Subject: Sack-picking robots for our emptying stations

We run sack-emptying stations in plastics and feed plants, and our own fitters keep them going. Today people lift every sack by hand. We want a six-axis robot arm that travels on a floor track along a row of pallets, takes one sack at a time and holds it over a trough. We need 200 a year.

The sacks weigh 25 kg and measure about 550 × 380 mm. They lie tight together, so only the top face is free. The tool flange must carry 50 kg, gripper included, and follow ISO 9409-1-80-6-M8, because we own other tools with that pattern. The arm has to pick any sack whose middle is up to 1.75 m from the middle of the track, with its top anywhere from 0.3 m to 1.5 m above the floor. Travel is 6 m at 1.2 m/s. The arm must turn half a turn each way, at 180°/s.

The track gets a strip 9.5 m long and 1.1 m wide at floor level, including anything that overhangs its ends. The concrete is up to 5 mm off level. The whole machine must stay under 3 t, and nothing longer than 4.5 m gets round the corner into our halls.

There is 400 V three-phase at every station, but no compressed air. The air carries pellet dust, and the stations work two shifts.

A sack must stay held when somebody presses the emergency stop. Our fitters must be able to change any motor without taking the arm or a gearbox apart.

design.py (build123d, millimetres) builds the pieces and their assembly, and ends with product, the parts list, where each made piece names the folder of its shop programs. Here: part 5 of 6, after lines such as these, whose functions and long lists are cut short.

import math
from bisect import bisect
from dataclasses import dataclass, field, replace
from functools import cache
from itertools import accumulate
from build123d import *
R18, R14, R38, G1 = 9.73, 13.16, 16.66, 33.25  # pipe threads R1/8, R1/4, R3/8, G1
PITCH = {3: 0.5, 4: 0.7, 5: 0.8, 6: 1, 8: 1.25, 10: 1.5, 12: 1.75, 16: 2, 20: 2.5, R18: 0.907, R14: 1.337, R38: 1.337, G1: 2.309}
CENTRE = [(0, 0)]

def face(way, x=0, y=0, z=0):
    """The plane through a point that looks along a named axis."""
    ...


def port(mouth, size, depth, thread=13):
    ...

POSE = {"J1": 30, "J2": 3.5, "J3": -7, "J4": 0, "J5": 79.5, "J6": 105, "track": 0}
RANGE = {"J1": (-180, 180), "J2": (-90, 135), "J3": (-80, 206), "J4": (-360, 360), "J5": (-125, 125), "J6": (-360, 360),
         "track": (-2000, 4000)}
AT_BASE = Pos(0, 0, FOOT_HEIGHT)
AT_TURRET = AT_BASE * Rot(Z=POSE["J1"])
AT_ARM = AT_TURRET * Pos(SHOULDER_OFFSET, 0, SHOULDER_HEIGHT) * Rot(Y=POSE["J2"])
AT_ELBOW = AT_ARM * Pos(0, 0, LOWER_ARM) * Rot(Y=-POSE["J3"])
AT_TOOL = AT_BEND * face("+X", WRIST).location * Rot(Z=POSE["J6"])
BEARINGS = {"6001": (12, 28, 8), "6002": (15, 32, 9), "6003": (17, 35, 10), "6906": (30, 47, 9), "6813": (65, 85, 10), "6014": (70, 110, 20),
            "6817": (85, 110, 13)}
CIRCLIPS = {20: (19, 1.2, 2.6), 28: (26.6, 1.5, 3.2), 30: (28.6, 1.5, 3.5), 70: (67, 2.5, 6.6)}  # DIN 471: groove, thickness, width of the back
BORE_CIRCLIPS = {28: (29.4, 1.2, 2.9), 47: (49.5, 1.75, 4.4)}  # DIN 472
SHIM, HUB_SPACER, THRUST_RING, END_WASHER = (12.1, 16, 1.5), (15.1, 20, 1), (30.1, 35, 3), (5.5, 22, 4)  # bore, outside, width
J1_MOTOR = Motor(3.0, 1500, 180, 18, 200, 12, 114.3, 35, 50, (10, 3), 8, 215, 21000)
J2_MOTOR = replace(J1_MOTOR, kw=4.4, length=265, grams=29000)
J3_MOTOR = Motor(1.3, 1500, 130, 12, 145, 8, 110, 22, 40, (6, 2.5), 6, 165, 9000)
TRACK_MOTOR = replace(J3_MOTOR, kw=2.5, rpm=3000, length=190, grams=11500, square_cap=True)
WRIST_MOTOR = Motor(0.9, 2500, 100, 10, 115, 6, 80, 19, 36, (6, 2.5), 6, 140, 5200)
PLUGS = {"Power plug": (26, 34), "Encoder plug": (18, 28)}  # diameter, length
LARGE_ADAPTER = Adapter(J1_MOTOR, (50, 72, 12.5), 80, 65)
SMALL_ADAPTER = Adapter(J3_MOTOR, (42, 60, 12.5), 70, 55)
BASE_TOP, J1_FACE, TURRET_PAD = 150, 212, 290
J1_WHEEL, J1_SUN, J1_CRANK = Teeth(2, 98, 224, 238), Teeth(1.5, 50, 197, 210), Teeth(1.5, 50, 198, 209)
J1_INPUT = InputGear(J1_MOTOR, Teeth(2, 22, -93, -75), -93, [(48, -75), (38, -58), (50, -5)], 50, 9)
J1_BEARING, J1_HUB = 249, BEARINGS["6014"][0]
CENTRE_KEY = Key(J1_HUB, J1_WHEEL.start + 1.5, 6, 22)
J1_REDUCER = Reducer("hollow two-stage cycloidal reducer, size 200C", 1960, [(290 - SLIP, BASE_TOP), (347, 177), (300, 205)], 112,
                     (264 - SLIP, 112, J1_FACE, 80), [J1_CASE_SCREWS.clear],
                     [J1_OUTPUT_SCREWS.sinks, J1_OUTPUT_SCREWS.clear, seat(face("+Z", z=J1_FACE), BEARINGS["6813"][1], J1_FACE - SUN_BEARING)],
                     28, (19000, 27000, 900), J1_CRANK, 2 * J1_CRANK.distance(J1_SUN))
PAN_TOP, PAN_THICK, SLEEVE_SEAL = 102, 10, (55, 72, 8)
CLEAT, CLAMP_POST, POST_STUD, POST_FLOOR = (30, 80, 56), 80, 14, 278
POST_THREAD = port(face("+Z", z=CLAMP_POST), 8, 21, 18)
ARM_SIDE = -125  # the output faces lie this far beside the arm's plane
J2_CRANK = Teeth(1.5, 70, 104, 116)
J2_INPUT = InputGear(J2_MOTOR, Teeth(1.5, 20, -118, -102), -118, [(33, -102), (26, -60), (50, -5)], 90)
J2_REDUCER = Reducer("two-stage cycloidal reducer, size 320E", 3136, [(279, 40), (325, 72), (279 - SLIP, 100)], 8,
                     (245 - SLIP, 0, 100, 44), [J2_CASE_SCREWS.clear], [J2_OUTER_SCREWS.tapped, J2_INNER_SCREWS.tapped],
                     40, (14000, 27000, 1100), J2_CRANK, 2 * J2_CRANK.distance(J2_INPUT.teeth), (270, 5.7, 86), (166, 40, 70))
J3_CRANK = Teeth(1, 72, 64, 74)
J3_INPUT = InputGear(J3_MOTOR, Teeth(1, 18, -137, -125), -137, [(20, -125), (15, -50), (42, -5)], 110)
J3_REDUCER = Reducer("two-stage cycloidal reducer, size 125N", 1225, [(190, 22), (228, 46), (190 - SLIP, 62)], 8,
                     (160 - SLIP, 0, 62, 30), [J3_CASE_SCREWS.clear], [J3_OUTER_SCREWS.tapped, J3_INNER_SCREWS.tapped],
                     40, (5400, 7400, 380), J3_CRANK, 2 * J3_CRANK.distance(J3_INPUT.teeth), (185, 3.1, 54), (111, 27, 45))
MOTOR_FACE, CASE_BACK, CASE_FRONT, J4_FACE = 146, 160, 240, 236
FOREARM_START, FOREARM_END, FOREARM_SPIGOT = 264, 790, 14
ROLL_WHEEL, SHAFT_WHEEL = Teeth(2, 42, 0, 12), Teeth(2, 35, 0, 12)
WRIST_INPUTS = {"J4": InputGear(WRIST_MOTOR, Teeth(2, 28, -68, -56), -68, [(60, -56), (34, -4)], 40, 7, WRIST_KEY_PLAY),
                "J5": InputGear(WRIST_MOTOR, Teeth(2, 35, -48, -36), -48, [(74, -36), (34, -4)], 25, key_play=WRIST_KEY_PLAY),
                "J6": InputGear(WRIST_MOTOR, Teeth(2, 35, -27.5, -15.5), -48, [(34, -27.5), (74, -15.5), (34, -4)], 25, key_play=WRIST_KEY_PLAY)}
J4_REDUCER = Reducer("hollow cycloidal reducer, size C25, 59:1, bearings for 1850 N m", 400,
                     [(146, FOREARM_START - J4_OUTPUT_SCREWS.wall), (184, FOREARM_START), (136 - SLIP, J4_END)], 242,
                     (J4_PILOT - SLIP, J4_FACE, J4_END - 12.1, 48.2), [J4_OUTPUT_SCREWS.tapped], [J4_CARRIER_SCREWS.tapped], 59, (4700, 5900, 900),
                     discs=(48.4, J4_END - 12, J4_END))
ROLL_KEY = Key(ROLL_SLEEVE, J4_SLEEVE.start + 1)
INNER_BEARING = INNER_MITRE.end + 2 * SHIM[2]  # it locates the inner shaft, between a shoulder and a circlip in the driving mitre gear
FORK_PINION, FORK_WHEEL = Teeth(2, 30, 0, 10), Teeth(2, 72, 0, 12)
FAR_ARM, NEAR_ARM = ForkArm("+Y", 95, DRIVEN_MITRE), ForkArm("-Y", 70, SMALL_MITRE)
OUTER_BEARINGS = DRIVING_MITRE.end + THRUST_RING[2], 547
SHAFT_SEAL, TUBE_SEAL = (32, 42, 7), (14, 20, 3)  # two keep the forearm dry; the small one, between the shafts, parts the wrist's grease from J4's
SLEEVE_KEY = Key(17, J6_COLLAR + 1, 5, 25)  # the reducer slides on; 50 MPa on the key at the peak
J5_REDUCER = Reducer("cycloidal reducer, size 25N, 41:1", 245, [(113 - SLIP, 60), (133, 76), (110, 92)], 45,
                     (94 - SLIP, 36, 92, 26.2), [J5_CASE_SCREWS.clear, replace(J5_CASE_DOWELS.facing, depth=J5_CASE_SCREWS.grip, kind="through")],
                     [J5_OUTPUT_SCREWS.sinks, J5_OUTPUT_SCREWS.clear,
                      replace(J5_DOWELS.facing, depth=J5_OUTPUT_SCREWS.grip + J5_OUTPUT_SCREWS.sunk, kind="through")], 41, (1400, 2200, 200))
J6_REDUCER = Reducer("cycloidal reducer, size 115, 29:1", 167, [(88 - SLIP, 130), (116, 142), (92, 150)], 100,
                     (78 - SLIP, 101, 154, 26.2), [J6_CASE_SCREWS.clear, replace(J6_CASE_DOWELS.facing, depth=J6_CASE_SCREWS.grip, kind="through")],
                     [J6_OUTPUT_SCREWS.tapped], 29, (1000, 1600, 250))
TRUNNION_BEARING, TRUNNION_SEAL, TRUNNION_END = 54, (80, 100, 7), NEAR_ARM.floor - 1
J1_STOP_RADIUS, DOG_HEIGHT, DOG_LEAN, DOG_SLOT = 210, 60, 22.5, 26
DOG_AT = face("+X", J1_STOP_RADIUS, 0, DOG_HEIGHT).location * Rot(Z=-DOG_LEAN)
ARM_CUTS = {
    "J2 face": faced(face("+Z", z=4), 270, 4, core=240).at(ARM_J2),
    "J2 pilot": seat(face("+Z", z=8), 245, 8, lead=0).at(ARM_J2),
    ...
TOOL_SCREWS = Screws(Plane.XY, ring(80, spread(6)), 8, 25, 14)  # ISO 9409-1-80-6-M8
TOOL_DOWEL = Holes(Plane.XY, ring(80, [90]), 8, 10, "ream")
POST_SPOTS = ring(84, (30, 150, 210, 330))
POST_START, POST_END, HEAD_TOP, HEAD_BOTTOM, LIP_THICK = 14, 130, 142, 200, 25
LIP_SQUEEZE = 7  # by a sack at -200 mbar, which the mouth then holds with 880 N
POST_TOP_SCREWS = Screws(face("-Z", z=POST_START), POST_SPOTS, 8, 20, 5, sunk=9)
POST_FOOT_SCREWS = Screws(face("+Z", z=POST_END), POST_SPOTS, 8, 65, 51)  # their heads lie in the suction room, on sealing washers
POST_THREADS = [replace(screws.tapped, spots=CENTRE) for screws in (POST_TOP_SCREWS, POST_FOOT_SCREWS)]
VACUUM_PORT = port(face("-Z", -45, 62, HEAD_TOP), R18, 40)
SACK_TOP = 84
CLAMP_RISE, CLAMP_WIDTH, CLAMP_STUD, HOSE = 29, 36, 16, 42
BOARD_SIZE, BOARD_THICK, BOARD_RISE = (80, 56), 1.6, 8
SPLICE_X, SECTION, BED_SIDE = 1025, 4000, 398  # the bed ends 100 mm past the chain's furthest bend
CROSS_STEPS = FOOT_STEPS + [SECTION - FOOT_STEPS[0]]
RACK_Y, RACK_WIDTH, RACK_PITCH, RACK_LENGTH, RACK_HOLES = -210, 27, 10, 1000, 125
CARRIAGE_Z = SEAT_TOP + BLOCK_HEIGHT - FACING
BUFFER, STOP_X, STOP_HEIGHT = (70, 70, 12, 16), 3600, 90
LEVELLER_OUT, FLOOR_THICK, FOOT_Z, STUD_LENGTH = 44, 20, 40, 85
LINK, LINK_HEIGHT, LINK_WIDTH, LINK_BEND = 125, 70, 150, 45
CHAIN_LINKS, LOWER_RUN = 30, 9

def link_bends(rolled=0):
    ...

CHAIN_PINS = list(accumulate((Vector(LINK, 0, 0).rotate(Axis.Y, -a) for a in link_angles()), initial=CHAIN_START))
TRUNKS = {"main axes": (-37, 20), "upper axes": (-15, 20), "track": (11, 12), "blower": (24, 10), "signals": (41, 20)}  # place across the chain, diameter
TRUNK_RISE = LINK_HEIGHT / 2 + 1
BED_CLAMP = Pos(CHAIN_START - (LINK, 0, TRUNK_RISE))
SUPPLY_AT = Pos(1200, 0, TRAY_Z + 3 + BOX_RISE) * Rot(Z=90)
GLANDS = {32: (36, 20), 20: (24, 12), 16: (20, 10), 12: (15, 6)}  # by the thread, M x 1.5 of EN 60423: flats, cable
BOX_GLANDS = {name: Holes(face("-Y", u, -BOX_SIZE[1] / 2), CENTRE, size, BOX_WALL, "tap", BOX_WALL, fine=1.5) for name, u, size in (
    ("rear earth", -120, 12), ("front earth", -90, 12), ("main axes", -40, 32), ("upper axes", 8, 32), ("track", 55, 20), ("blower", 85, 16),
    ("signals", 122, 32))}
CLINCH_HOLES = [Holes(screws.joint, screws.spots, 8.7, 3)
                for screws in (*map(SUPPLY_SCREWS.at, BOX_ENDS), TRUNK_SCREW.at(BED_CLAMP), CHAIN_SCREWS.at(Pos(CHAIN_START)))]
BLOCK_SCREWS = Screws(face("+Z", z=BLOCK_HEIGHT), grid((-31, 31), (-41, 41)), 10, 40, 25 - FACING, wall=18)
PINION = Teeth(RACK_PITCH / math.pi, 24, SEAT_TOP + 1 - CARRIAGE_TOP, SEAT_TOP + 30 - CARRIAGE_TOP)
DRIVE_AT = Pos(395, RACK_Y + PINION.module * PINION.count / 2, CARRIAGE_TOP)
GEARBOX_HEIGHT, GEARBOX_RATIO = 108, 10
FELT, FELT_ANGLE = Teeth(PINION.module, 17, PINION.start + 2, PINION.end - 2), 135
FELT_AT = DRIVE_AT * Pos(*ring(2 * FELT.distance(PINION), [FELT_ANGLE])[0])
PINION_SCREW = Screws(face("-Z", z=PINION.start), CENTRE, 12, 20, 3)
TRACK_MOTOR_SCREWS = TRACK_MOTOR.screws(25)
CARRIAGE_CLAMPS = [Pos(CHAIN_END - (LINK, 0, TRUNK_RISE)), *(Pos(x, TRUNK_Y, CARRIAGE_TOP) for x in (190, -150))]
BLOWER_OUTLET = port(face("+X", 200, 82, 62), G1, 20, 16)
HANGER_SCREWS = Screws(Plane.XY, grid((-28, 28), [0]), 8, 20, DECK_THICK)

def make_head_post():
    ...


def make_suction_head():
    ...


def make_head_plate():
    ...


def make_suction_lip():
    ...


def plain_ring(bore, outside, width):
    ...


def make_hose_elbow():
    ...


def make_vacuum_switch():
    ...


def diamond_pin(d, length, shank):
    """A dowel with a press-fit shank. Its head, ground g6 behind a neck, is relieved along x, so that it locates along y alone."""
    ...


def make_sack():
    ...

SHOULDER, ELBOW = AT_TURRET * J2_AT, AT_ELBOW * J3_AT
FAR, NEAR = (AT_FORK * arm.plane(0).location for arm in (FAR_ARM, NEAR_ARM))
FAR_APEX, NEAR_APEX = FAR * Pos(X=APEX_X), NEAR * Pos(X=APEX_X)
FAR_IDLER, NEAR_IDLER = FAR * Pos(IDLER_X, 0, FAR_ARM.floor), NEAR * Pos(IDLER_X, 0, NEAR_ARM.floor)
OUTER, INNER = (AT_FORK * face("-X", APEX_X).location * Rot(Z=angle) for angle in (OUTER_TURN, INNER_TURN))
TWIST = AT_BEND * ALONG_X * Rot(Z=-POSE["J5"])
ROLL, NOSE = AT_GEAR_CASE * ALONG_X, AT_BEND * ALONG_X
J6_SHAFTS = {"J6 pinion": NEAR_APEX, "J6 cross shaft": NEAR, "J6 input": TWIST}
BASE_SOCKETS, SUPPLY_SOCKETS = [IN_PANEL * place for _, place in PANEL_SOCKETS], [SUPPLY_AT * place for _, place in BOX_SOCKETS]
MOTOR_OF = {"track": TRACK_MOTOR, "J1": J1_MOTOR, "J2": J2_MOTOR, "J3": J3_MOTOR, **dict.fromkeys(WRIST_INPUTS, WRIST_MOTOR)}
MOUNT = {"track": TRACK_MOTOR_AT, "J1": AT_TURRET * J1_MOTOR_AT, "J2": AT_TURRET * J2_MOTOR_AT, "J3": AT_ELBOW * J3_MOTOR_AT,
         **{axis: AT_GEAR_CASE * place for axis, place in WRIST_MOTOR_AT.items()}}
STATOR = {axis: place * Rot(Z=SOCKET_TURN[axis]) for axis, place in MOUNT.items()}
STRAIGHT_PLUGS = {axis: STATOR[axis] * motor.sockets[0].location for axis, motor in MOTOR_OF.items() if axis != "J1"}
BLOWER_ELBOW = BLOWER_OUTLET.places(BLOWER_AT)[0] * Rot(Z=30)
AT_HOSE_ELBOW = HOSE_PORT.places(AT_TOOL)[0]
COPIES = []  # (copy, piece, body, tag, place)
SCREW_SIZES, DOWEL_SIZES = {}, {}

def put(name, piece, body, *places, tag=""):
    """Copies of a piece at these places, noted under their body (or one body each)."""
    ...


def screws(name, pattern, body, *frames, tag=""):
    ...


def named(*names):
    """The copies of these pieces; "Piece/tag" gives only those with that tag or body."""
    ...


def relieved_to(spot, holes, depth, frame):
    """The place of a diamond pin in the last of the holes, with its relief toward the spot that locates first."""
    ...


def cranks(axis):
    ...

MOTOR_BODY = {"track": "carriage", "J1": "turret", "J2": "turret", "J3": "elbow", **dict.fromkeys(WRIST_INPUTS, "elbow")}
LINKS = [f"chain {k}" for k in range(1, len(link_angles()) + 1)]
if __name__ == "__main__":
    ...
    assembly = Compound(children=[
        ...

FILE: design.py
        *put("Dowel", diamond_pin(TOOL_DOWEL.d, 16, 9), "flange", relieved_to(CENTRE[0], TOOL_DOWEL, 9, AT_TOOL)),  # Dowel
        *screws("Tool screw", TOOL_SCREWS, "flange", AT_TOOL),  # Tool screw
        *put("Head post", make_head_post(), "flange", *(AT_TOOL * Pos(*spot) for spot in POST_SPOTS)),  # Head post
        *screws("Post top screw", POST_TOP_SCREWS, "flange", AT_TOOL),  # Post top screw
        *put("Head plate", make_head_plate(), "flange", AT_TOOL),  # Head plate
        *put("Suction head", make_suction_head(), "flange", AT_TOOL),  # Suction head
        *put("Sealing washer", plain_ring(8.7, 14, 1), "flange", *(place * Pos(Z=-1) for place in POST_FOOT_SCREWS.places(AT_TOOL))),  # Sealing washer
        *screws("Post foot screw", POST_FOOT_SCREWS, "flange", AT_TOOL),  # Post foot screw
        *put("Suction lip", make_suction_lip(), "flange", AT_TOOL),  # Suction lip
        *put("Hose elbow", make_hose_elbow(), ["flange", "carriage"], AT_HOSE_ELBOW, BLOWER_ELBOW),  # Hose elbow
        *put("Vacuum switch", make_vacuum_switch(), "flange", *VACUUM_PORT.places(AT_TOOL)),  # Vacuum switch
        *put("Sack", make_sack(), "flange", AT_TOOL * Pos(Z=HEAD_BOTTOM + LIP_THICK - LIP_SQUEEZE + SACK_TOP)),  # Sack
    ])

    # ============================================================ pieces

    BLUE, WHITE, DARK, BLACK = "#1250a0 paint", "#d4d6d0 paint", "dark grey paint", "black paint"
    STEEL, GEAR_STEEL, ALUMINIUM = "mild steel S235", "case-hardening steel 16MnCr5", "aluminium 6061-T6"

    def made(material, finish, *names):
        return {name: {"folder": name.lower().replace(" ", "_"), "material": material, "finish": finish} for name in names}

    def bought(what, finish="steel", material="steel", **more):
        return {"bought": what, "finish": finish, "material": material, **more}

    def point(place, *spot):
        return [round(v, 4) for v in (place * Pos(*spot or (0, 0, 0))).position]

    def way(place, *direction):
        return [round(v, 7) for v in ((place * Pos(*direction or (0, 0, 1))).position - place.position).normalized()]

    def tapped(*patterns):
        return [{"male": False, "d": holes.d, "pitch": holes.pitch, "from": point(place), "to": point(place, 0, 0, -holes.thread)}
                for holes in patterns if holes.kind == "tap" for place in holes.places()]

    def stud(d, start, fine=0):
        return [{"male": True, "d": d, "pitch": fine or PITCH[d], "from": [0, 0, 0], "to": [0, 0, start]}]

    def motor_parts(name, motor, finish=BLACK):
        what = f"AC servo motor {motor.kw} kW at {motor.rpm} rpm, 400 V, with shaft seal, 24 V brake and absolute encoder"
        return {f"{name} stator": bought(what, finish, grams=round(0.56 * motor.grams)),
                f"{name} rotor": bought(what, grams=round(0.24 * motor.grams), threads=tapped(motor.shaft_thread)),
                f"{name} brake": bought(what, finish, grams=round(0.17 * motor.grams)),
                f"{name} encoder": bought(what, finish, grams=round(0.03 * motor.grams))}

    def reducer_parts(axis, reducer):
        what, (case, carrier, inner) = f"{reducer.name}, {reducer.torque} N m", reducer.grams
        return {f"{axis} reducer case": bought(what, BLUE, grams=case, threads=tapped(*reducer.case_holes)),
                f"{axis} reducer carrier": bought(what, grams=carrier, threads=tapped(*reducer.carrier_holes)),
                f"{axis} reducer {'crank' if reducer.crank else 'input'}": bought(what, grams=inner)}

    REDUCERS = {"J1": J1_REDUCER, "J2": J2_REDUCER, "J3": J3_REDUCER, "J4": J4_REDUCER, "J5": J5_REDUCER, "J6": J6_REDUCER}
    PAINTED = ("J1 case", "J2 case", "J2 outer", "J2 inner", "J3 case", "Hub cover", "Equipment", "J4 output", "Fork", "Wrist cover", "J6 case", "Foot")
    SCREW_FINISH = {f"{name} screw": BLUE for name in PAINTED} | {"Splice screw": "blackened steel"}
    GUIDE = "linear guide, size 35 profile rail with flanged blocks"
    FELT_UNIT = "felt lubricating pinion, 10 mm pitch, 17 teeth, on its hollow axle M10"
    GEARBOX = f"planetary gearbox, size 115, {GEARBOX_RATIO}:1, 125 N m"
    pieces = {
        **made("cast iron", BLUE, "Base"),
        **made("ductile iron", BLUE, "Turret", "Lower arm", "Elbow housing"),
        **made("aluminium A356", BLUE, "Forearm", "Wrist fork", "Bend housing"),

        **made(ALUMINIUM, BLUE, "Motor plate", "Wrist cover", "Hub cover"),
        **made(ALUMINIUM, "aluminium", "Head post", "Head plate", "Suction head", "Grease pan"),
        **made(ALUMINIUM, "black anodised aluminium", "Head adapter"),
        **made("foam", "light grey foam", "Suction lip"),
        **made("rubber NBR", "black rubber", "Panel gasket"),
        **made(GEAR_STEEL, "steel", *(f"J{k} input gear" for k in range(1, 7)), "Centre gear", "Roll wheel", "Outer shaft wheel", "Inner shaft wheel",
               "Fork wheel", "Idler", "J5 pinion shaft", "J6 pinion shaft", "Small mitre gear", "Driving mitre gear", "Driven mitre gear",
               "Inner mitre gear", "Cross mitre gear", "Centre wheel"),
        **made("alloy steel 42CrMo4", "steel", "Outer shaft", "Inner shaft", "Bevel shaft", "J6 input shaft", "Idler pin"),
        **made("steel C45", "steel", "Trunnion", "Long cartridge", "Short cartridge", "Cable sleeve"),
        **made("stainless steel 304", "stainless steel", "Mesh shim"),
        **made("wear steel 450 HB", BLUE, "Stop dog"),
        **made(STEEL, "steel", "Bearing retainer"),
        **made("steel C45", "zinc steel", "Tool flange"),
        **made(STEEL, BLUE, "Large adapter", "Small adapter", "Connector panel"),
        **made(STEEL, BLACK, "Cable guide", "Conduit strip", "Motor guard"),
        **made(STEEL, "zinc steel", "Transport pad", "Floor plate", "Nut plate", "Switch cam", "Cover strap"),
        **made(STEEL, WHITE, "Bed beam", "Rail seat", "Cross member", "Bed foot", "Splice plate", "Chain tray", "Side cover", "End plate",
               "Chain bracket", "Supply box", "Supply bracket", "Foot gusset", "Stop block"),
        **made(STEEL, DARK, "Carriage plate", "Riser", "Riser top", "Stand rail", "Stand leg", "Blower deck", "Blower pedestal"),
        **made("stainless steel 304", "stainless steel", "Mast foot", "Mast", "Mast sleeve"),
        **made("FR4", "green plastic", "Encoder board"),
        **motor_parts("Track", TRACK_MOTOR, DARK), **motor_parts("J1", J1_MOTOR), **motor_parts("J2", J2_MOTOR),
        **motor_parts("J3", J3_MOTOR), **motor_parts("Wrist", WRIST_MOTOR),
        "Wrist motor bearing": bought(motor_parts("Wrist", WRIST_MOTOR)["Wrist rotor"]["bought"]),
        **{name: entry for axis, reducer in REDUCERS.items() for name, entry in reducer_parts(axis, reducer).items()},
        **{name: {"bought": size, "finish": SCREW_FINISH.get(name, "zinc steel")} for name, size in SCREW_SIZES.items()},
        **{f"Bearing {code} {side}": bought("ball bearing %s-2RS C3, %g x %g x %g" % (code, *sizes))
           for code, sizes in BEARINGS.items() for side in ("inner", "cage", "outer")},
        **{f"Bearing 6813 {side}": bought(reducer_parts("J1", J1_REDUCER)["J1 reducer carrier"]["bought"]) for side in ("inner", "cage", "outer")},
        **{f"Circlip {d}": bought(f"circlip DIN 471 {d}", "blackened steel", "spring steel", flexible=True) for d in CIRCLIPS},
        **{f"Bore circlip {d}": bought(f"circlip DIN 472 {d}", "blackened steel", "spring steel", flexible=True) for d in BORE_CIRCLIPS},
        **{f"{size} grease plug": bought(f"taper plug DIN 906 {thread}", threads=stud(d, -9))
           for size, thread, d in (("Small", "R1/8", R18), ("Middle", "R1/4", R14), ("Large", "R3/8", R38))},
        **{name: bought("radial shaft seal %g x %g x %g" % sizes, "black rubber", "rubber FKM")
           for name, sizes in (("Large lip seal", LARGE_ADAPTER.seal), ("Small lip seal", SMALL_ADAPTER.seal), ("Sleeve seal", SLEEVE_SEAL),
                               ("Shaft seal", SHAFT_SEAL), ("Tube seal", TUBE_SEAL), ("Trunnion seal", TRUNNION_SEAL))},
        "Sealing washer": bought("bonded sealing washer M8, 8.7 x 14 x 1", "zinc steel"),
        "Steady bush": bought("sintered bronze bush 14 x 18 x 18", "brass", "sintered bronze"),
        **{f"{axis} O-ring": {"bought": "ORING %gx%g" % REDUCERS[axis].o_ring[:2], "material": "rubber NBR"} for axis in ("J2", "J3")},
        **dict.fromkeys(("Chain anchor", "Chain link", "Chain driver"), bought("cable chain 150 x 70, pitch 125", "black plastic", "PA6-GF30")),
        **dict.fromkeys(("Rail", "End rail"), bought(GUIDE)),
        "Felt axle": bought(FELT_UNIT, threads=[stud(10, -13)[0] | {"from": [0, 0, -25]}]),
        "Felt pinion": bought(FELT_UNIT, "grey felt", "felt"),
        "Runner block": bought(GUIDE, threads=tapped(BLOCK_SCREWS.tapped)),
        **dict.fromkeys(("Rack", "Rack pinion"), bought("hardened rack and pinion set, 10 mm pitch, 24 teeth")),
        "Gearbox case": bought(GEARBOX, "aluminium", grams=6000, threads=tapped(TRACK_MOTOR_SCREWS.tapped.at(Pos(Z=GEARBOX_HEIGHT)))),
        "Gearbox output": bought(GEARBOX, grams=1000, threads=tapped(PINION_SCREW.tapped)),
        "Gearbox input": bought(GEARBOX, grams=380),
        **{name: bought(f"parallel key DIN 6885 A {key.width} x {key.width} x {key.length}", material="steel C45")
           for name, key in (("Key", ROLL_KEY), ("Mitre key", NEAR_ARM.key), ("Wheel key", NEAR_ARM.wheel_key), ("Sleeve key", SLEEVE_KEY),
                             ("Centre key", CENTRE_KEY))},
        "Shim": bought("shim ring 12 x 16 x 1.5"),
        "Hub spacer": bought("shim ring 15 x 20 x 1"),
        "Thrust ring": bought("spacer ring 30 x 35 x 3"),
        "End washer": bought("hardened shaft end washer %g x %g x %g" % END_WASHER),
        "Flange washer": bought("hardened washer ISO 7092 M8, 8.4 x 15 x 1.6", BLUE),
        "Dog bush": bought("sintered bronze bush 16 x 22 x 25", "brass", "sintered bronze"),
        "Idler spacer": bought("spacer ring 12 x 16 x 3"),
        **{name: {"bought": size} for name, size in DOWEL_SIZES.items()},
        **{name: bought(f"slotted spring pin ISO 8752 {size}", "blackened steel", "spring steel")
           for name, size in (("Case dowel", "6 x 20"), ("J5 dowel", "10 x 70"))},
        **{name: bought(f"hardened diamond locating pin {size}") for name, size in (("Diamond pin", "6 x 20"), ("Dowel", "8 x 16"))},
        "Levelling stud": {"bought": f"ROD M20x{STUD_LENGTH}", "finish": "blackened steel"},
        "Levelling nut": {"bought": "ISO4035 M20", "finish": "blackened steel"},
        "Foot nut": {"bought": "ISO4032 M20", "finish": "blackened steel"},
        "Blower nut": {"bought": "ISO7040 M10"},
        "Clamp nut": {"bought": "ISO7040 M8"},
        "Clinch nut": {"bought": "CLINCH M6"},
        "Pinion washer": bought("large washer ISO 7093 M12, 13 x 37 x 3", "zinc steel"),
        "Floor anchor": bought("concrete anchor M12 with nut and washer", "zinc steel"),
        "Buffer": bought("cellular buffer 70 x 70, M12, 460 J on its full face", "black rubber", grams=250, threads=stud(BUFFER[2], -BUFFER[3])),
        "Stop post": bought("ground dowel pin 30 r6 x 90 with air flat, quenched and tempered", BLUE, "alloy steel 42CrMo4"),
        "Stop buffer": bought("polyurethane spring sleeve 44 x 30 x 40, 92 Shore A", "#1250a0 plastic", "TPU"),
        "Edge bush": bought("flanged edge bush 48 x 43", "grey plastic", "PA6"),
        **{name: bought(f"{what}, M8 x 16", "aluminium", "aluminium", threads=stud(8, -CLAMP_STUD)) for name, what in (
            ("Conduit clamp", "split conduit clamp NW 36"), ("Hose guide", "split sliding holder NW 36"),
            ("Twin clamp", "split conduit clamp NW 36 with sliding holder"))},
        "Cable star": bought("cable star NW 36 for nine leads", "black rubber", "rubber NBR"),
        "Harness cleat": bought("split trefoil cable cleat for three cables of 20", "black plastic", "PA6-GF30"),
        "Clamp post": bought(f"hexagon spacer M8 x {CLAMP_POST}", "zinc steel", threads=stud(8, -POST_STUD) + tapped(POST_THREAD)),
        "Hose tie": bought("cable tie, 9 wide", "white plastic", "PA6", flexible=True),
        "Trunk clamp": bought("strain-relief block for cables of 20, 20, 12, 10 and 20", "black plastic", "aluminium", grams=220),
        "Hose cuff": bought("hose cuff 38 with worm-drive clip", "stainless steel", grams=40),
        "Earth lug": bought("earth ring terminal M8, 10 mm2, with toothed washer", "nickel", "copper"),
        "Power plug": bought("keyed round plug M23 for motor, brake and earth, 30 A, 60 A for seconds", BLACK, "zinc", grams=80),
        "Angled plug": bought("keyed right-angle plug M23 for motor, brake and earth, 30 A, 60 A for seconds", BLACK, "zinc", grams=100),
        "Encoder plug": bought("keyed round plug M17 for the encoder", BLACK, "zinc", grams=30),
        **{name: bought(f"keyed modular heavy-duty connector, size 24B, 500 V: 6 x 70 A, 12 x 16 A, 12 x 10 A and earth, with two levers and {hood}",
                        "grey paint", "aluminium", grams=750) for name, hood in (("Power connector", "top-entry hood"), ("Power inlet", "side-entry hood"))},
        **{name: bought(f"keyed heavy-duty connector, size 10B: 10 x 16 A at 500 V, or 42 x 10 A for signals, with two levers and {hood}",
                        "grey paint", "aluminium", grams=400) for name, hood in (("Base connector", "top-entry hood"), ("Small inlet", "side-entry hood"))},
        **{f"Gland M{size}": bought(f"cable gland M{size} x 1.5 with O-ring, IP68", "nickel", "brass", threads=stud(size, -7, fine=1.5)) for size in GLANDS},
        "Battery case": bought("in-line encoder battery case with lithium primary cell 3.6 V, diode and snap lid", "black plastic", "ABS", grams=60),
        "Battery pack": bought("lithium primary battery pack 3.6 V with lead and plug", "black plastic", "ABS", grams=30),
        "Board spacer": bought("hexagon spacer M3 x 8", "brass", "brass", threads=stud(3, -4) + tapped(port(face("+Z", z=BOARD_RISE), 3, 6, 6))),
        "Proximity switch": bought("inductive proximity switch M12 x 1, 24 V, 4 mm range", "nickel", "brass", grams=30, threads=stud(12, -12, fine=1)),
        "Vacuum switch": bought("vacuum switch 24 V, R1/8", "black plastic", "brass", grams=50, threads=stud(R18, -8)),
        "Hose elbow": bought("swivel hose elbow G1 x 38", "aluminium", "aluminium", threads=stud(G1, -14)),
        "Lubricator": bought("central lubricator 24 V, 0.5 l, on its stand", "grey plastic", "aluminium", grams=2200),
        "Blower": bought("side channel blower 400 V 2.2 kW, -280 mbar, with relief valves and thermal switch", "aluminium", "aluminium", grams=28000,
                         threads=tapped(BLOWER_OUTLET)),
        "Air filter": bought("vacuum inlet filter, 38 mm hose", BLACK, grams=2500, threads=tapped(HANGER_SCREWS.tapped)),
        "Reversing valve": bought("blower reversing valve 4/2 with silencer, 24 V, 38 mm hose", "aluminium", "aluminium", grams=2600,
                                  threads=tapped(HANGER_SCREWS.tapped)),
        "Sack": bought("sack of pellets, 25 kg", "white plastic", "PP", grams=25000, prop=True),  # held by suction
    }

    # ============================================================ joins

    def one(name, k=0):
        return named(name)[k]

    def joined(how, *pairs):
        """Joins each copy of the first piece to the matching copy of the second."""
        return [[copy, named(b)[k * len(named(b)) // len(named(a))], how] for a, b in pairs for k, copy in enumerate(named(a))]

    MOTOR_PARTS = {axis: [one(f"{axis.title()} {part}") for part in ("stator", "rotor", "brake", "encoder")] for axis in ("track", "J1", "J2", "J3")}
    MOTOR_PARTS |= {axis: [one(f"Wrist {part}", k) for part in ("stator", "rotor", "brake", "encoder")] + named("Wrist motor bearing")[2 * k:2 * k + 2]
                    for k, axis in enumerate(WRIST_INPUTS)}
    SHAFTS = {"J5 pinion": ("J5 pinion shaft", "Long cartridge"), "J6 pinion": ("J6 pinion shaft", "Short cartridge-1"),
              "J6 cross shaft": ("Bevel shaft", "Trunnion"), "J6 input": ("J6 input shaft", "Short cartridge-2")}
    TIGHT_RINGS = [("6014 inner", "Centre gear"), ("6817 inner", "Trunnion"), ("6906 inner", "Outer shaft"),
                   ("6001 inner/front", "Inner shaft"), ("6001 inner/rear", "Inner shaft"),
                   ("6001 outer/J5 idler", "Idler-1"), ("6001 outer/J6 idler", "Idler-2"),
                   *((f"{code} inner/{tag}", shaft) for code in ("6002", "6003") for tag, (shaft, _) in SHAFTS.items())]
    joins = [
        *joined("weld", ("Rail seat", "Bed beam"), ("Bed foot", "Bed beam"), ("Foot gusset", "Bed foot"), ("Foot gusset", "Bed beam"),  # MAG fillets of 6
                ("Riser", "Carriage plate"), ("Riser top", "Riser"),
                ("Stand rail", "Carriage plate"), ("Stand leg", "Blower deck"), ("Blower pedestal", "Blower deck")),
        *([copy, one("Bed beam", k // len(CROSS_STEPS) * 2 + side), "weld"] for k, copy in enumerate(named("Cross member")) for side in (0, 1)),
        *([copy, one("Stand rail", k % 2), "weld"] for k, copy in enumerate(named("Stand leg"))),
        *joined("weld", ("Mast", "Mast foot"), ("Mast sleeve", "Mast"), ("Supply bracket", "Supply box")),  # TIG
        *joined("press", *((f"Bearing {name}", owner) for name, owner in TIGHT_RINGS)),
        *joined("press", ("Large lip seal", "Large adapter"), ("Small lip seal", "Small adapter"), ("Sleeve seal", "Grease pan"),
                ("Shaft seal", "Forearm"), ("Tube seal", "Outer shaft"), ("Trunnion seal", "Wrist fork"), ("Clinch nut", "Chain tray-2"),
                ("Roll wheel", "J4 reducer input"), ("Rack pinion", "Gearbox output"), ("Dowel", "Tool flange"),
                ("Case dowel/forearm", "Wrist fork"), ("Case dowel/wrist", "Bend housing"),
                ("Driving mitre gear", "Outer shaft"), ("Cross mitre gear", "Bevel shaft"), ("Small mitre gear/J6 pinion", "J6 pinion shaft"),
                ("Small mitre gear/J6 input", "J6 input shaft"), ("Centre wheel", "Centre gear"),
                ("Outer shaft wheel", "Outer shaft"), ("Inner shaft wheel", "Inner shaft"), ("Fork wheel-1", "J5 reducer input"),
                ("Fork wheel-2", "Bevel shaft"), ("J5 dowel", "J5 reducer carrier"), ("Plate dowel", "Elbow housing"), ("Foot dowel", "Riser top"),
                ("Diamond pin", "Elbow housing"), ("Splice dowel", "Splice plate"), ("Dog bush", "Stop dog"), ("Dog pin", "Base"), ("Stop post-1", "Turret"),
                ("Stop post-2", "Elbow housing"), ("Stop post-3", "Lower arm")),
        *joined("glue", ("Suction lip", "Suction head"), ("Cable sleeve", "Turret"), ("Steady bush", "Outer shaft"),
                ("Edge bush/mast", "Mast sleeve"), ("Edge bush/carriage", "Carriage plate"), ("Stop buffer", "Stop post")),
        *([cuff, one(owner), "clamp"]
          for cuff, owner in zip(named("Hose cuff"), 2 * ["Air filter"] + 3 * ["Reversing valve"] + ["Blower", "Hose elbow-2", "Hose elbow-1"])),
        ["Cable star-1", one("Conduit clamp/elbow", 1), "clamp"],
        # The plugs are pushed in and locked by their coupling rings
        *([plug, MOTOR_PARTS[axis][2], "press"] for plug, axis in zip(named("Power plug", "Angled plug"), [*STRAIGHT_PLUGS, "J1"])),
        *([plug, parts[3], "press"] for plug, parts in zip(named("Encoder plug"), MOTOR_PARTS.values())),
    ]

    # ============================================================ joints and gearing

    def hinge(name, on, place, z=0, moves=None, sense=1):
        joint = {"name": name, "type": "hinge", "on": on, "moves": moves or name, "at": point(place, 0, 0, z), "axis": way(place, 0, 0, sense)}
        return joint | ({"range": [end - POSE[name] for end in RANGE[name]]} if name in RANGE else {})

    def geared(follows, drive, ratio, a, b, **more):
        return {"follows": follows, "drive": drive, "ratio": ratio, "between": [one(a), one(b)], **more}

    joints = [
        {"name": "track", "type": "slide", "on": "bed", "moves": "carriage", "at": [0, 0, CARRIAGE_Z], "axis": [1, 0, 0], "range": RANGE["track"]},
        hinge("J1", "carriage", AT_BASE, BASE_TOP, "turret"),
        hinge("J2", "turret", SHOULDER, -ARM_SIDE, "lower arm"),
        hinge("J3", "lower arm", ELBOW, -ARM_SIDE, "elbow", sense=-1),
        hinge("J4", "elbow", ROLL, FOREARM_START, "forearm"),
        hinge("J5", "forearm", FAR, 0, "wrist"),
        hinge("J6", "wrist", AT_TOOL, 0, "flange"),
        *(hinge(f"{axis} rotor", body, MOUNT[axis]) for axis, body in MOTOR_BODY.items()),
        hinge("track pinion", "carriage", DRIVE_AT),
        hinge("felt pinion", "carriage", FELT_AT),
        hinge("stop dog", "carriage", AT_BASE * DOG_AT) | {"range": [0, 2 * DOG_LEAN]},
        hinge("J1 centre gear", "turret", AT_TURRET, J1_BEARING),
        *(hinge(body, "turret" if body.startswith("J1") else "lower arm", place, REDUCERS[body[:2]].crank.start)
          for _, piece, body, _, place in COPIES if piece.endswith("reducer crank")),
        hinge("J4 input", "elbow", ROLL, J4_FACE),
        hinge("outer shaft", "forearm", OUTER, OUTER_BEARINGS[0]),
        hinge("inner shaft", "forearm", INNER, INNER_BEARING),
        hinge("J5 pinion", "forearm", FAR_APEX, FAR_ARM.floor),
        hinge("J6 pinion", "forearm", NEAR_APEX, NEAR_ARM.floor),
        hinge("J5 idler", "forearm", FAR_IDLER),
        hinge("J6 idler", "forearm", NEAR_IDLER),
        hinge("J5 input", "forearm", FAR, FAR_ARM.floor),
        hinge("J6 cross shaft", "wrist", NEAR, NEAR_ARM.floor),
        hinge("J6 input", "wrist", TWIST, NEAR_ARM.floor),
        # The cable chain is pinned to its anchor on the bed, and its last link to the driver on the carriage.
        *({"name": link, "type": "hinge", "on": before, "moves": link, "at": list(pin), "axis": [0, -1, 0], "limp": True,
           "range": [-bend - 2 * (before != "bed"), LINK_BEND + 2 - bend]}
          for link, before, pin, bend in zip(LINKS, ["bed"] + LINKS, CHAIN_PINS, link_bends())),
    ]
    FORK_RATIO = FORK_WHEEL.count / FORK_PINION.count
    RATIO = {"track": GEARBOX_RATIO * 2000 / (PINION.module * PINION.count),  # radians of the motor for a metre
             "J1": J1_REDUCER.ratio * J1_CRANK.count / J1_SUN.count * J1_WHEEL.count / J1_INPUT.teeth.count,
             "J2": 1 + J2_REDUCER.ratio * J2_CRANK.count / J2_INPUT.teeth.count,
             "J3": 1 + J3_REDUCER.ratio * J3_CRANK.count / J3_INPUT.teeth.count,
             "J4": J4_REDUCER.ratio * ROLL_WHEEL.count / WRIST_INPUTS["J4"].teeth.count,
             "J5": J5_REDUCER.ratio * FORK_RATIO, "J6": J6_REDUCER.ratio * FORK_RATIO}
    couples = [
        geared("track pinion", "track", -360 / (RACK_PITCH * PINION.count), "Rack pinion", "Rack-3", unit=True),
        geared("felt pinion", "track pinion", -PINION.count / FELT.count, "Felt pinion", "Rack pinion"),
        geared("track rotor", "track pinion", GEARBOX_RATIO, "Gearbox input", "Gearbox output", unit=True),
        *(geared(body, axis, -REDUCERS[axis].ratio, f"{axis} reducer crank/{body}", f"{axis} reducer {output}", unit=True)
          for axis, output in (("J1", "carrier"), ("J2", "carrier"), ("J3", "case")) for body in cranks(axis)),
        geared("J1 centre gear", "J1 crank 1", -J1_CRANK.count / J1_SUN.count, "Centre gear", "J1 reducer crank"),
        geared("J1 rotor", "J1 centre gear", -J1_WHEEL.count / J1_INPUT.teeth.count, "J1 input gear", "Centre wheel"),
        geared("J2 rotor", "J2", RATIO["J2"], "J2 input gear", "J2 reducer crank", planet=True),
        geared("J3 rotor", "J3", RATIO["J3"], "J3 input gear", "J3 reducer crank", planet=True),
        geared("J4 input", "J4", J4_REDUCER.ratio, "J4 reducer input", "J4 reducer case", unit=True),
        geared("J4 rotor", "J4 input", ROLL_WHEEL.count / WRIST_INPUTS["J4"].teeth.count, "J4 input gear", "Roll wheel"),
        geared("J5 input", "J5", -J5_REDUCER.ratio, "J5 reducer input", "J5 reducer carrier", unit=True),
        geared("J5 idler", "J5 input", -FORK_RATIO, "Idler-1", "Fork wheel-1"),
        geared("J5 pinion", "J5 idler", -1, "J5 pinion shaft", "Idler-1"),
        geared("outer shaft", "J5 pinion", -1, "Driving mitre gear", "Driven mitre gear"),
        geared("J5 rotor", "outer shaft", -1, "J5 input gear", "Outer shaft wheel"),
        geared("J6 input", "J6", -J6_REDUCER.ratio, "J6 reducer input", "J6 reducer carrier", unit=True),
        geared("J6 cross shaft", "J6 input", -1, "Cross mitre gear", "Small mitre gear/J6 input"),
        geared("J6 idler", "J6 cross shaft", -FORK_RATIO, "Idler-2", "Fork wheel-2"),
        geared("J6 pinion", "J6 idler", -1, "J6 pinion shaft", "Idler-2"),
        geared("inner shaft", "J6 pinion", -1, "Inner mitre gear", "Small mitre gear/J6 pinion"),
        geared("J6 rotor", "inner shaft", -1, "J6 input gear", "Inner shaft wheel"),
    ]

    def share(shaft, axis, drive, ratio):
        """Gives a shaft its second hinge and couple, for what it turns with an axis that its train passes."""
        name, joint = f"{shaft} by {axis}", next(joint for joint in joints if joint["name"] == shaft)
        joints.insert(joints.index(joint), joint | {"name": name, "moves": name})
        couples.append(next(couple for couple in couples if couple["follows"] == shaft) | {"follows": name, "drive": drive, "ratio": ratio})
        joint["on"] = name

    share("J5 rotor", "J4", "J4", 1)
    share("J6 rotor", "J4", "J4", 1)
    share("J6 idler", "J5", "J5", FORK_RATIO)
    share("J6 pinion", "J5", "J6 idler by J5", -1)
    share("inner shaft", "J5", "J6 pinion by J5", -1)
    share("J6 rotor", "J5", "inner shaft by J5", -1)

    def rating(axis, motor_times, reducer_times):
        """So many times the motor's torque through its gearing at 85 %, or the reducer's own where that is lower."""
        limit = reducer_times * REDUCERS[axis].torque if axis in REDUCERS else math.inf
        return math.floor(min(0.85 * motor_times * MOTOR_OF[axis].torque * RATIO[axis], limit))

    SPEED = {"track": 1200, "J1": 180, "J2": 178, "J3": 178, "J4": 250, "J5": 250, "J6": 360}
    COUPLED = {"J5": {"with": "J4"}, "J6": {"with": "J5"}}  # J6's motor turns with J4 as well
    drives = [{"joint": axis, "by": MOTOR_PARTS[axis][:2], "rated": rating(axis, 1, 1), "peak": rating(axis, 2.8, 2.5), "speed": speed,
               "brake": True, **COUPLED.get(axis, {})} for axis, speed in SPEED.items()]

    # ============================================================ order of assembly

    PLACE = {copy: place for copy, *_, place in COPIES}
    UP, DOWN = [0, 0, 1], [0, 0, -1]
    FAR_SIDE, NEAR_SIDE, AHEAD, BEHIND = way(FAR), way(NEAR), way(ROLL), way(OUTER)

    def first(*names):
        return {"put": named(*names)}

    def fit(direction, travel, *names):
        return {"put": [name for name in names if name[0] == "@"] or named(*names), "from": direction, "travel": travel}

    def drive_in(*names, travel=0):
        """Screws, plugs and keys, each along its own axis."""
        steps = {}
        for copy in named(*names):
            length = SCREW_SIZES.get(copy.rpartition("-")[0], "x20").rpartition("x")[2]
            steps.setdefault((*way(PLACE[copy]), travel or int(length) + 5), []).append(copy)
        return [{"put": copies, "from": key[:3], "travel": key[3]} for key, copies in steps.items()]

    def one_by_one(*names, travel=0):
        return [step for copy in named(*names) for step in drive_in(copy, travel=travel)]

    def steer(name, *moves):
        return {"put": named(name) or [name], "path": [[length * v for v in direction] for direction, length in moves]}

    def mesh_in(name, direction, axis):
        """It turns a little over the last 10 mm, as its spiral teeth wind into mesh."""
        return steer(name, (direction, 10), (direction, 70)) | {"lead": -340, "at": point(axis)}

    def group(name, *steps):
        return {"group": name, "steps": list(steps)}

    def bearing(direction, travel, code, tag):
        return fit(direction, travel, *(f"Bearing {code} {part}/{tag}" for part in ("inner", "cage", "outer")))

    def reducer(direction, axis, *built_in):
        return fit(direction, 130, *(f"{axis} reducer {part}" for part in ("case", "carrier", "crank", "input")), *built_in)

    def motor_with_gear(axis):
        return group(f"{axis} motor", first(*MOTOR_PARTS[axis]), fit(way(MOUNT[axis], 0, 0, -1), 60, f"{axis} input gear"), *drive_in(f"{axis} gear screw"))

    def main_motor(axis, adapter, seal):
        out = way(MOUNT[axis])
        return [fit(out, 40, adapter), *drive_in(f"Adapter screw/{axis}"), fit(out, 30, seal), fit(out, 160, f"@{axis} motor"), *drive_in(f"{axis} motor screw")]

    def spindle_set(tag, place):
        """A shaft in its cartridge or trunnion; a small mitre gear passes through the seat, so it goes on here too."""
        (shaft, housing), inward = SHAFTS[tag], way(place, 0, 0, -1)
        return group(tag, first(shaft), bearing(inward, 70, "6003", tag), fit(inward, 70, housing), bearing(inward, 40, "6002", tag),
                     fit(inward, 30, f"Hub spacer/{tag}"), steer(f"Mitre key/{tag}", (way(place, 1, 0, 0), 4), (inward, 50)),
                     *([fit(inward, 20, f"Small mitre gear/{tag}", f"Cross mitre gear/{tag}")] if tag in J6_SHAFTS else []), *drive_in(f"Sleeve key/{tag}"))

    def cartridge_in(tag, k, outward):
        return [fit(outward, 90, f"Mesh shim-{k}"), fit(outward, 120, f"@{tag}"), *drive_in(f"Cartridge screw/{tag}", travel=90)]

    def stop_post(k):
        return [*drive_in(f"Stop post-{k}", travel=50), *drive_in(f"Stop buffer-{k}", travel=50)]

    def idler_set(tag, k, outward):
        return group(tag, first(f"Idler-{k}"), bearing(outward, 20, "6001", tag), fit(outward, 40, f"Idler pin-{k}"),
                     fit([-v for v in outward], 30, f"Idler spacer-{k}"))

    def sides(travel, *names):
        copies = named(*names)
        return [fit([0, y, 0], travel, *(copy for copy in copies if way(PLACE[copy], 0, -1, 0)[1] * y > 0)) for y in (-1, 1)]

    def in_section(k, name):
        return [copy for copy in named(name) if (PLACE[copy].position.X > SPLICE_X) == (k == 2)]

    def cover_row(name, k, outward):
        """The covers of one side, strapped together and offered up as one."""
        covers, straps, fixings = (copies[k * len(copies) // 2:][:len(copies) // 2] for copies in map(named, ("Side cover", "Cover strap", "Strap screw")))
        return [group(name, first(*straps), fit(outward, 60, *covers), *drive_in(*fixings)), fit(outward, 80, f"@{name}")]

    def bed_section(k):
        return group(f"section {k}", first(*in_section(k, "Cross member")), *sides(50, *in_section(k, "Bed beam")),
                     *one_by_one(*in_section(k, "Rail seat")), fit(DOWN, 30, *in_section(k, "Bed foot")), *sides(100, *in_section(k, "Foot gusset")))

    order = [
        first("Floor plate"), *drive_in("Floor anchor"), *drive_in("Levelling stud"), *drive_in("Levelling nut", travel=55),
        bed_section(1), bed_section(2),
        group("bed frame", {"put": ["@section 1"]}, fit([1, 0, 0], 130, "Nut plate"), *sides(30, "Splice plate"),
              *drive_in(*in_section(1, "Splice screw")), fit([1, 0, 0], 130, "@section 2"), *drive_in(*in_section(2, "Splice screw")),
              *drive_in("Splice dowel", travel=35)),
        fit(UP, 100, "@bed frame"), *drive_in("Foot nut", travel=50), *drive_in("Earth lug/bed"), *drive_in("Earth screw/bed"),
        group("tray", first("Chain tray-2"), *drive_in("Clinch nut")), fit(UP, 200, "Chain tray-1"), fit(UP, 200, "@tray"), *drive_in("Tray screw"),
        *drive_in("Switch cam"), *drive_in("Cam screw"),
        *(fit(UP, 50, copy) for copy in named("Rail", "End rail", "Rack")), *drive_in("Rail screw", "Rack screw"),
        fit([-1, 0, 0], 3000, "Runner block-3", "Runner block-4"), fit([-1, 0, 0], 2300, "Runner block-1", "Runner block-2"),
        group("carriage frame", first("Carriage plate"), *(fit(UP, 50, name) for name in (
            "Riser", "Riser top", "Stand rail", "Stand leg", "Blower deck", "Blower pedestal")), *drive_in("Proximity switch-1"),
              fit(DOWN, 20, "Felt axle", "Felt pinion")),
        fit(UP, 150, "@carriage frame"), *drive_in("Block screw"),
        group("track gearbox", first("Gearbox case", "Gearbox output", "Gearbox input"), fit(DOWN, 40, "Rack pinion"),
              *drive_in("Pinion washer"), *drive_in("Pinion screw")),
        fit(UP, 100, "@track gearbox"), *drive_in("Gearbox screw"), fit(UP, 60, *MOTOR_PARTS["track"]), *drive_in("Track motor screw"),
        *drive_in("Edge bush/carriage"), fit(UP, 50, "Chain bracket", "Lubricator", "Battery case"),
        *drive_in("Bracket screw", "Lubricator screw", "Battery case screw"),
        group("supply box", first("Supply box"), fit([0, 1, 0], 20, "Supply bracket-1"), fit([0, -1, 0], 20, "Supply bracket-2"),
              *one_by_one(*(f"Gland M{size}" for size in GLANDS)), fit(UP, 30, "Power inlet", "Small inlet"), *drive_in("Connector screw/bed", travel=80)),
        fit(UP, 60, "@supply box"), *drive_in("Supply bracket screw"),
        fit(UP, 50, "Chain anchor", "Chain driver"), *drive_in("Chain screw"),
        *({"put": [link], "in_place": "opened"} for link in named("Chain link")),  # each link's cheeks spring over the last one's pins
        *drive_in("Trunk clamp"), *drive_in("Trunk clamp screw"),
        *cover_row("near covers", 0, [0, -1, 0]), *cover_row("far covers", 1, [0, 1, 0]), *drive_in("Side cover screw"),
        fit(UP, 50, "Stop block"), *drive_in("Stop block screw"),
        fit([1, 0, 0], 30, "End plate-1"), fit([-1, 0, 0], 30, "End plate-2"), *drive_in("End plate screw", "Buffer"),

        *(motor_with_gear(f"J{k}") for k in range(1, 7)),
        group("centre gear", first("Centre gear"), *drive_in("Centre key"), fit(UP, 60, "Centre wheel"), fit(UP, 40, "Bearing retainer"),
              bearing(UP, 50, "6014", "centre"), fit(UP, 20, "Circlip 70")),
        group("turret", first("Turret"), fit(DOWN, 100, "@centre gear"), *drive_in("Retainer screw", travel=60), *stop_post(1)),
        group("stop dog", first("Stop dog"), *drive_in("Dog bush")),
        group("panel", first("Connector panel"), fit([-1, 0, 0], 30, "Power connector/carriage", "Base connector/carriage"),
              *drive_in("Connector screw/carriage", travel=80), *drive_in("Battery pack", "Board spacer"), *drive_in("Encoder board"),
              *drive_in("Battery screw", "Board screw"), *drive_in("Panel gasket")),
        group("pan", first("Grease pan"), fit(UP, 20, "Sleeve seal")),
        group("base", first("Base"), fit(UP, 130, "@stop dog"), *drive_in("Dog pin", travel=60),
              reducer(UP, "J1", "Bearing 6813 inner", "Bearing 6813 cage", "Bearing 6813 outer"), *drive_in("J1 case screw", "Proximity switch-2"),
              fit(UP, 60, "@turret"), *drive_in("J1 output screw", travel=190), fit(UP, 220, "Cable sleeve"),
              fit(DOWN, 120, "@pan"), *drive_in("Pan screw", travel=120), fit(DOWN, 100, "Harness cleat/carriage"), *drive_in("Cleat screw/carriage"),
              fit([-1, 0, 0], 40, "@panel"), *drive_in("Panel screw")),
        *drive_in("Foot dowel"), fit(UP, 100, "@base"), *one_by_one("Foot screw"), *drive_in("Earth lug/carriage"), *drive_in("Earth screw/carriage"),
        *main_motor("J1", "Large adapter-1", "Large lip seal-1"),
        group("J2 reducer", reducer(NEAR_SIDE, "J2"), fit(FAR_SIDE, 40, "J2 O-ring")),
        fit(NEAR_SIDE, 130, "@J2 reducer"), *drive_in("J2 case screw"),
        *drive_in("Clamp post/turret"), fit(UP, 20, "Harness cleat/turret"), *drive_in("Cleat screw/turret"),
        fit(UP, 20, "Cable guide"), *drive_in("Guide screw", "Conduit clamp/turret"), *drive_in("Clamp nut/turret"),
        *drive_in("Transport pad"), *drive_in("Transport screw"),
        group("lower arm", first("Lower arm"), *stop_post(3)),
        steer("@lower arm", (NEAR_SIDE, 5), (way(AT_TURRET, 1, 0, 1), 400)), *drive_in("J2 outer screw", "J2 inner screw"),
        *main_motor("J2", "Large adapter-2", "Large lip seal-2"),

        group("J3 reducer", reducer(NEAR_SIDE, "J3"), fit(FAR_SIDE, 30, "J3 O-ring")),
        group("elbow", first("Elbow housing"), fit(NEAR_SIDE, 80, "@J3 reducer"), *drive_in("J3 case screw", "Plate dowel", "Diamond pin"), *stop_post(2),
              reducer(AHEAD, "J4"), *drive_in("J4 carrier screw"), steer("Key/J4 input", (way(ROLL, 1, 0, 0), 6), (BEHIND, 60)),
              fit(BEHIND, 60, "Roll wheel")),
        fit(FAR_SIDE, 100, "@elbow"), *drive_in("J3 outer screw", "J3 inner screw"),
        *main_motor("J3", "Small adapter", "Small lip seal"),

        spindle_set("J5 pinion", FAR_APEX), *(spindle_set(tag, place) for tag, place in J6_SHAFTS.items()),
        idler_set("J5 idler", 1, FAR_SIDE), idler_set("J6 idler", 2, NEAR_SIDE),
        group("trunnion", {"put": ["@J6 cross shaft"]}, bearing(FAR_SIDE, 50, "6817", "trunnion")),
        group("bend housing", first("Bend housing"), *cartridge_in("J6 input", 3, way(TWIST)), reducer(way(TWIST), "J6"),
              *drive_in("J6 case screw"), *drive_in("Case dowel/wrist"), fit(way(TWIST), 30, "Tool flange"), *drive_in("J6 output screw", "Dowel")),

        # The large mitre gear comes in through the barrel; its washer and screw go straight in through the near cartridge's empty seat.
        group("wrist", first("Wrist fork"), fit(NEAR_SIDE, 50, "Trunnion seal"), *cartridge_in("J5 pinion", 1, FAR_SIDE),
              steer("Driven mitre gear", (NEAR_SIDE, 37), (BEHIND, 130)), *one_by_one("End washer/J5 pinion", "End screw/J5 pinion", travel=150),
              *cartridge_in("J6 pinion", 2, NEAR_SIDE), fit(way(TWIST), 180, "@bend housing"),
              reducer(FAR_SIDE, "J5"), *drive_in("J5 case screw", "J5 output screw"), *drive_in("Case dowel/forearm", "J5 dowel", travel=80),
              mesh_in("@trunnion", NEAR_SIDE, NEAR), *drive_in("Trunnion screw"),
              fit(FAR_SIDE, 40, "@J5 idler"), fit(NEAR_SIDE, 40, "@J6 idler"), *drive_in("Idler screw"),
              *(steer(key, (way(PLACE[key]), 8), (outward, 40)) for key, outward in zip(named("Wheel key"), (FAR_SIDE, NEAR_SIDE))),
              *drive_in("Fork wheel"), *drive_in("Circlip 20"), *drive_in("Wrist cover"), *drive_in("Wrist cover screw")),
        group("inner shaft", first("Inner shaft"), bearing(AHEAD, 30, "6001", "front")),
        group("outer shaft", first("Outer shaft"), fit(BEHIND, 340, "Steady bush"), bearing(AHEAD, 40, "6906", "front"), fit(AHEAD, 30, "Thrust ring"),
              *drive_in("Key/outer shaft")),
        group("forearm", first("Forearm"), fit(AHEAD, 40, "Shaft seal-1"), fit(BEHIND, 80, "Shaft seal-2"), fit(AHEAD, 660, "@outer shaft"),
              fit(AHEAD, 30, "Bore circlip 47"), bearing(BEHIND, 160, "6906", "rear"), fit(BEHIND, 150, "Circlip 30"), fit(AHEAD, 30, "Driving mitre gear"),
              fit(AHEAD, 700, "@inner shaft"), *(fit(AHEAD, 20, name) for name in ("Bore circlip 28", "Shim-1", "Shim-2")),
              steer("Key/inner shaft", (way(INNER, 1, 0, 0), 4), (AHEAD, 30)), fit(AHEAD, 20, "Inner mitre gear"),
              *one_by_one("End washer/inner shaft", "End screw/inner shaft"), fit(BEHIND, 40, "Tube seal"), *drive_in("Key/rear"),
              mesh_in("@wrist", AHEAD, OUTER), *one_by_one("Flange washer/fork", "Fork screw")),
        fit(AHEAD, 160, "@forearm"), *one_by_one("Flange washer/root", "J4 output screw"),
        *(fit(BEHIND, 50, name) for name in ("Outer shaft wheel", "Circlip 28", "Inner shaft wheel", "Shim/rear")),
        bearing(BEHIND, 20, "6001", "rear"), fit(BEHIND, 30, "Motor plate"), *drive_in("Motor plate screw"),
        *(fit(BEHIND, 80, f"@{axis} motor") for axis in WRIST_INPUTS), *drive_in("Wrist motor screw"),
        *one_by_one(*PLUGS, "Angled plug", travel=12), fit(BEHIND, 20, "Motor guard"), *drive_in("Guard screw", "Conduit clamp/elbow"),
        *drive_in("Cable star", travel=40), *one_by_one("Equipment screw", "Small grease plug", "Middle grease plug", "Large grease plug"),
        group("strip", first("Conduit strip"), *drive_in("Hose guide"), *drive_in("Clamp nut-3")),
        group("hub cover", first("Hub cover"), *drive_in("Twin clamp-2"), *drive_in("Clamp nut-4")),
        fit(NEAR_SIDE, 30, "@strip"), fit(NEAR_SIDE, 30, "@hub cover"), *drive_in("Hub cover screw"), *drive_in("Conduit clamp/lower arm", "Twin clamp-1"),

        group("head frame", first("Head adapter"), *drive_in("Head post"), *drive_in("Post top screw")),
        fit(way(AT_TOOL), 30, "@head frame"), *drive_in("Tool screw"), *drive_in("Head plate"),
        group("head", first("Suction head"), *drive_in("Hose elbow/flange", "Vacuum switch", "Suction lip")),
        fit(way(AT_TOOL), 80, "@head"), *drive_in("Sealing washer"), *drive_in("Post foot screw"),
        group("mast", first("Mast foot"), fit(UP, 30, "Mast"), fit(UP, 30, "Mast sleeve"), *drive_in("Edge bush/mast")),
        group("filter", first("Air filter"), *drive_in(*named("Hose cuff")[:2])), group("valve", first("Reversing valve"), *drive_in(*named("Hose cuff")[2:5])),
        fit(DOWN, 20, "@filter"), fit(DOWN, 20, "@valve"), *drive_in("Hanger screw"), fit(UP, 30, "@mast"), *drive_in("Mast screw"),
        group("outlet", first("Hose elbow/carriage"), *drive_in("Hose cuff-7", travel=40)),
        fit(UP, 30, "Blower"), *drive_in("Blower screw"), *drive_in("Blower nut"), fit(way(BLOWER_ELBOW), 80, "@outlet"), *drive_in("Clamp post/carriage"),
        *drive_in("Hose cuff-6", "Hose cuff-8", "Conduit clamp/carriage", "Sack"), {"put": named("Hose tie"), "in_place": "tied"},
    ]

    # ============================================================ the work: shake a sack over the trough, run to the pallet, dip, lift, and come back

    GIVING = LINKS[LOWER_RUN - 3], LINKS[LOWER_RUN + 5]

    def move(seconds, links, *angles):
        bends = {link: round(now - drawn, 2) for link, now, drawn in zip(LINKS, link_bends(links), link_bends()) if link not in GIVING}
        return {"move": {"track": 2 * LINK * links, **dict(zip(REDUCERS, angles)), **bends}, "seconds": seconds, "steady": True}

    show = [  # seconds, links of the chain, J1 to J6
        move(0.8, 0, 30, 14, 8, 0, -6, 0),
        move(0.25, 0, 30, 14, 8, 18, -6, 0),
        move(0.35, 0, 30, 14, 8, -18, -6, 0),
        *(move(0.55, -k / 2, 30 - 45 * k, 8, 2, 0, -6, 22.5 * k) for k in (1, 2, 3, 4)),
        move(0.8, -2, -150, 30, -6, 0, -36, 90),
        move(0.8, -2, -150, 8, 0, 0, -8, 90),
        *(move(0.45, -k / 2, -37.5 * k, 2 * k, 0, 0, -2 * k, 22.5 * k) for k in (3, 2, 1, 0)),
    ]

    # ============================================================ cables and hose

    # The controller stands in a cabinet of its own and is plugged in at the four connectors on the supply box.
    # Rails:  400 V three-phase from its seven servo amplifiers (4 kVA mean); 400 V three-phase, 5 A, from a contactor to the blower;
    #         24 V, 8 A, from its brake unit to the seven brakes; 24 V, 2 A, from its I/O unit to valve, lubricator and switches;
    #         5 V, 1 A, from its servo board to the encoders.
    # Motors and brakes: each by its own amplifier and brake output, through a trunk and its branch, to the M23 plug.
    #         axis     top rpm   N m/A   back EMF   rated / peak   cores     contacts     trunk
    #         J1       3740      1.25    283 V      15 / 37 A      2.5 mm2   24B, 70 A    main axes: 6 phases, 4 brake wires, earth
    #         J2       4180      1.25    316 V      22 / 52 A      4 mm2     24B, 70 A    main axes
    #         J3       4780      1.1     318 V      7.5 / 20 A     1.5 mm2   24B, 16 A    upper axes: 12 phases, 8 brake wires, earth
    #         J4 - J6  4180      1.1     278 V      3.1 / 9 A      1 mm2     24B, 16 A    upper axes
    #         track    3000      1.25    227 V      6.4 / 18 A     1.5 mm2   10B, 16 A    track: 3 phases, 2 brake wires, earth
    #         Peaks last under a second. The arm's brakes have the 10 A module of the 24B to themselves; the blower has its own 10B and trunk.
    # Encoders: serial inputs of the servo board, through the signal trunk and its 10B, to the M17 plugs. The encoder board hands on the 5 V to
    #         the arm's six, or 3.6 V from one battery pack for each pair while the controller is off; the track's has a battery case in its lead.
    # The track's overrun switch, and the reference switch that J1's stop post passes: the safety board's inputs; vacuum switch and
    #         the blower's thermal switch: digital inputs; valve and lubricator: digital outputs.
    # Protection: a 20 A breaker before the amplifiers, a motor breaker for the blower and a fuse on each 24 V rail, in the cabinet;
    #         on the encoder board a 1.5 A fuse, and a diode and 100 ohms behind each battery.
    # Earth: each power trunk's earth core, to every motor and the blower, and to a screw of its own on base, carriage and each bed section.
    # Air: at rest the valve joins head and filter to the blower's inlet, and its outlet to the silencer, so a dead coil drops no sack;
    #         switched, it swaps the two and blows the sack off. The hose slides in mast and holders; it doesn't follow whole turns of J4 and J6.
    #         Hose and conduit arch freely over the elbow, where the lower arm would meet them from J3 = +115 degrees on. While they are
    #         fitted, the safety board's axis limit stops J3 at +105; the work asks +1 at most.
    # The stop buttons on cabinet and pendant, and the interlock of the fence that must guard arm, rack and chain, open two contactors
    #         in series before the amplifiers and the brake unit, and the brakes close; the blower runs on.
    FRAME = {"bed": Location(), "carriage": Location(), "turret": AT_TURRET, "lower arm": AT_ARM, "elbow": AT_ELBOW, "flange": AT_TOOL}
    RUBBER, GREY, PALE, EARTH = "black rubber", "#a9a8a0 plastic", "#b4bcbe plastic", "#7a9a2a plastic"

    def via(body, *spots):
        return [(body, (FRAME[body] * Pos(*spot)).position, None) for spot in spots]

    def aimed(body, spot, direction, place=None):
        place = place or FRAME[body]
        return [(body, (place * Pos(*spot)).position, way(place, *direction))]

    def clamped(body, place, x=0, z=CLAMP_RISE):
        return [station for end in (-1, 1) for station in aimed(body, (x, end * CLAMP_WIDTH / 2, z), (0, 1, 0), place)]

    def cable(d, finish, *runs):
        stations = [station for run in runs for station in run]
        chords = [(b[1] - a[1]).normalized() for a, b in zip(stations, stations[1:])]
        bisectors = [(a + b).normalized() for a, b in zip(chords[:1] + chords, chords + chords[-1:])]
        return {"d": d, "finish": finish,
                "through": [[body, list(spot), direction or list(mean)] for (body, spot, direction), mean in zip(stations, bisectors)]}

    def lead(axis, plug, d, *runs, finish=RUBBER):
        """A branch that ends in a motor's power (0) or encoder (1) plug. Branches begin on their trunk's middle line"""
        length = list(PLUGS.values())[plug][1]
        return cable(d, finish, *runs, aimed(MOTOR_BODY[axis], (0, 0, length), (0, 0, -1), STATOR[axis] * MOTOR_OF[axis].sockets[plug].location))

    def gripped(body, clamp, name, sense):
        return [station for x in (-15, 15) for station in aimed(body, (sense * x, TRUNKS[name][0], TRUNK_RISE), (sense, 0, 0), clamp)]

    def from_box(name):
        """From under an insert in the supply box, where its cores fan out, and out by its gland."""
        mouth = BOX_GLANDS[name].places(SUPPLY_AT)[0]
        socket, along, across, d = INSERT_ENDS[name]
        return [("bed", (SUPPLY_SOCKETS[socket] * Pos(along, across, 10 + d / 2)).position, None),
                *(station for z in (-7, 25) for station in aimed("bed", (0, 0, z), (0, 0, 1), mouth))]

    def trunk(name, clamps):
        """From the supply box through the chain and so many clamps on the carriage."""
        chain = [station for link, copy in zip(LINKS, named("Chain link")) for station in aimed(link, (LINK / 2, TRUNKS[name][0], 0), (1, 0, 0), PLACE[copy])]
        return (from_box(name) + gripped("bed", BED_CLAMP, name, 1) + chain
                + [station for at in CARRIAGE_CLAMPS[:clamps] for station in gripped("carriage", at, name, -1)])
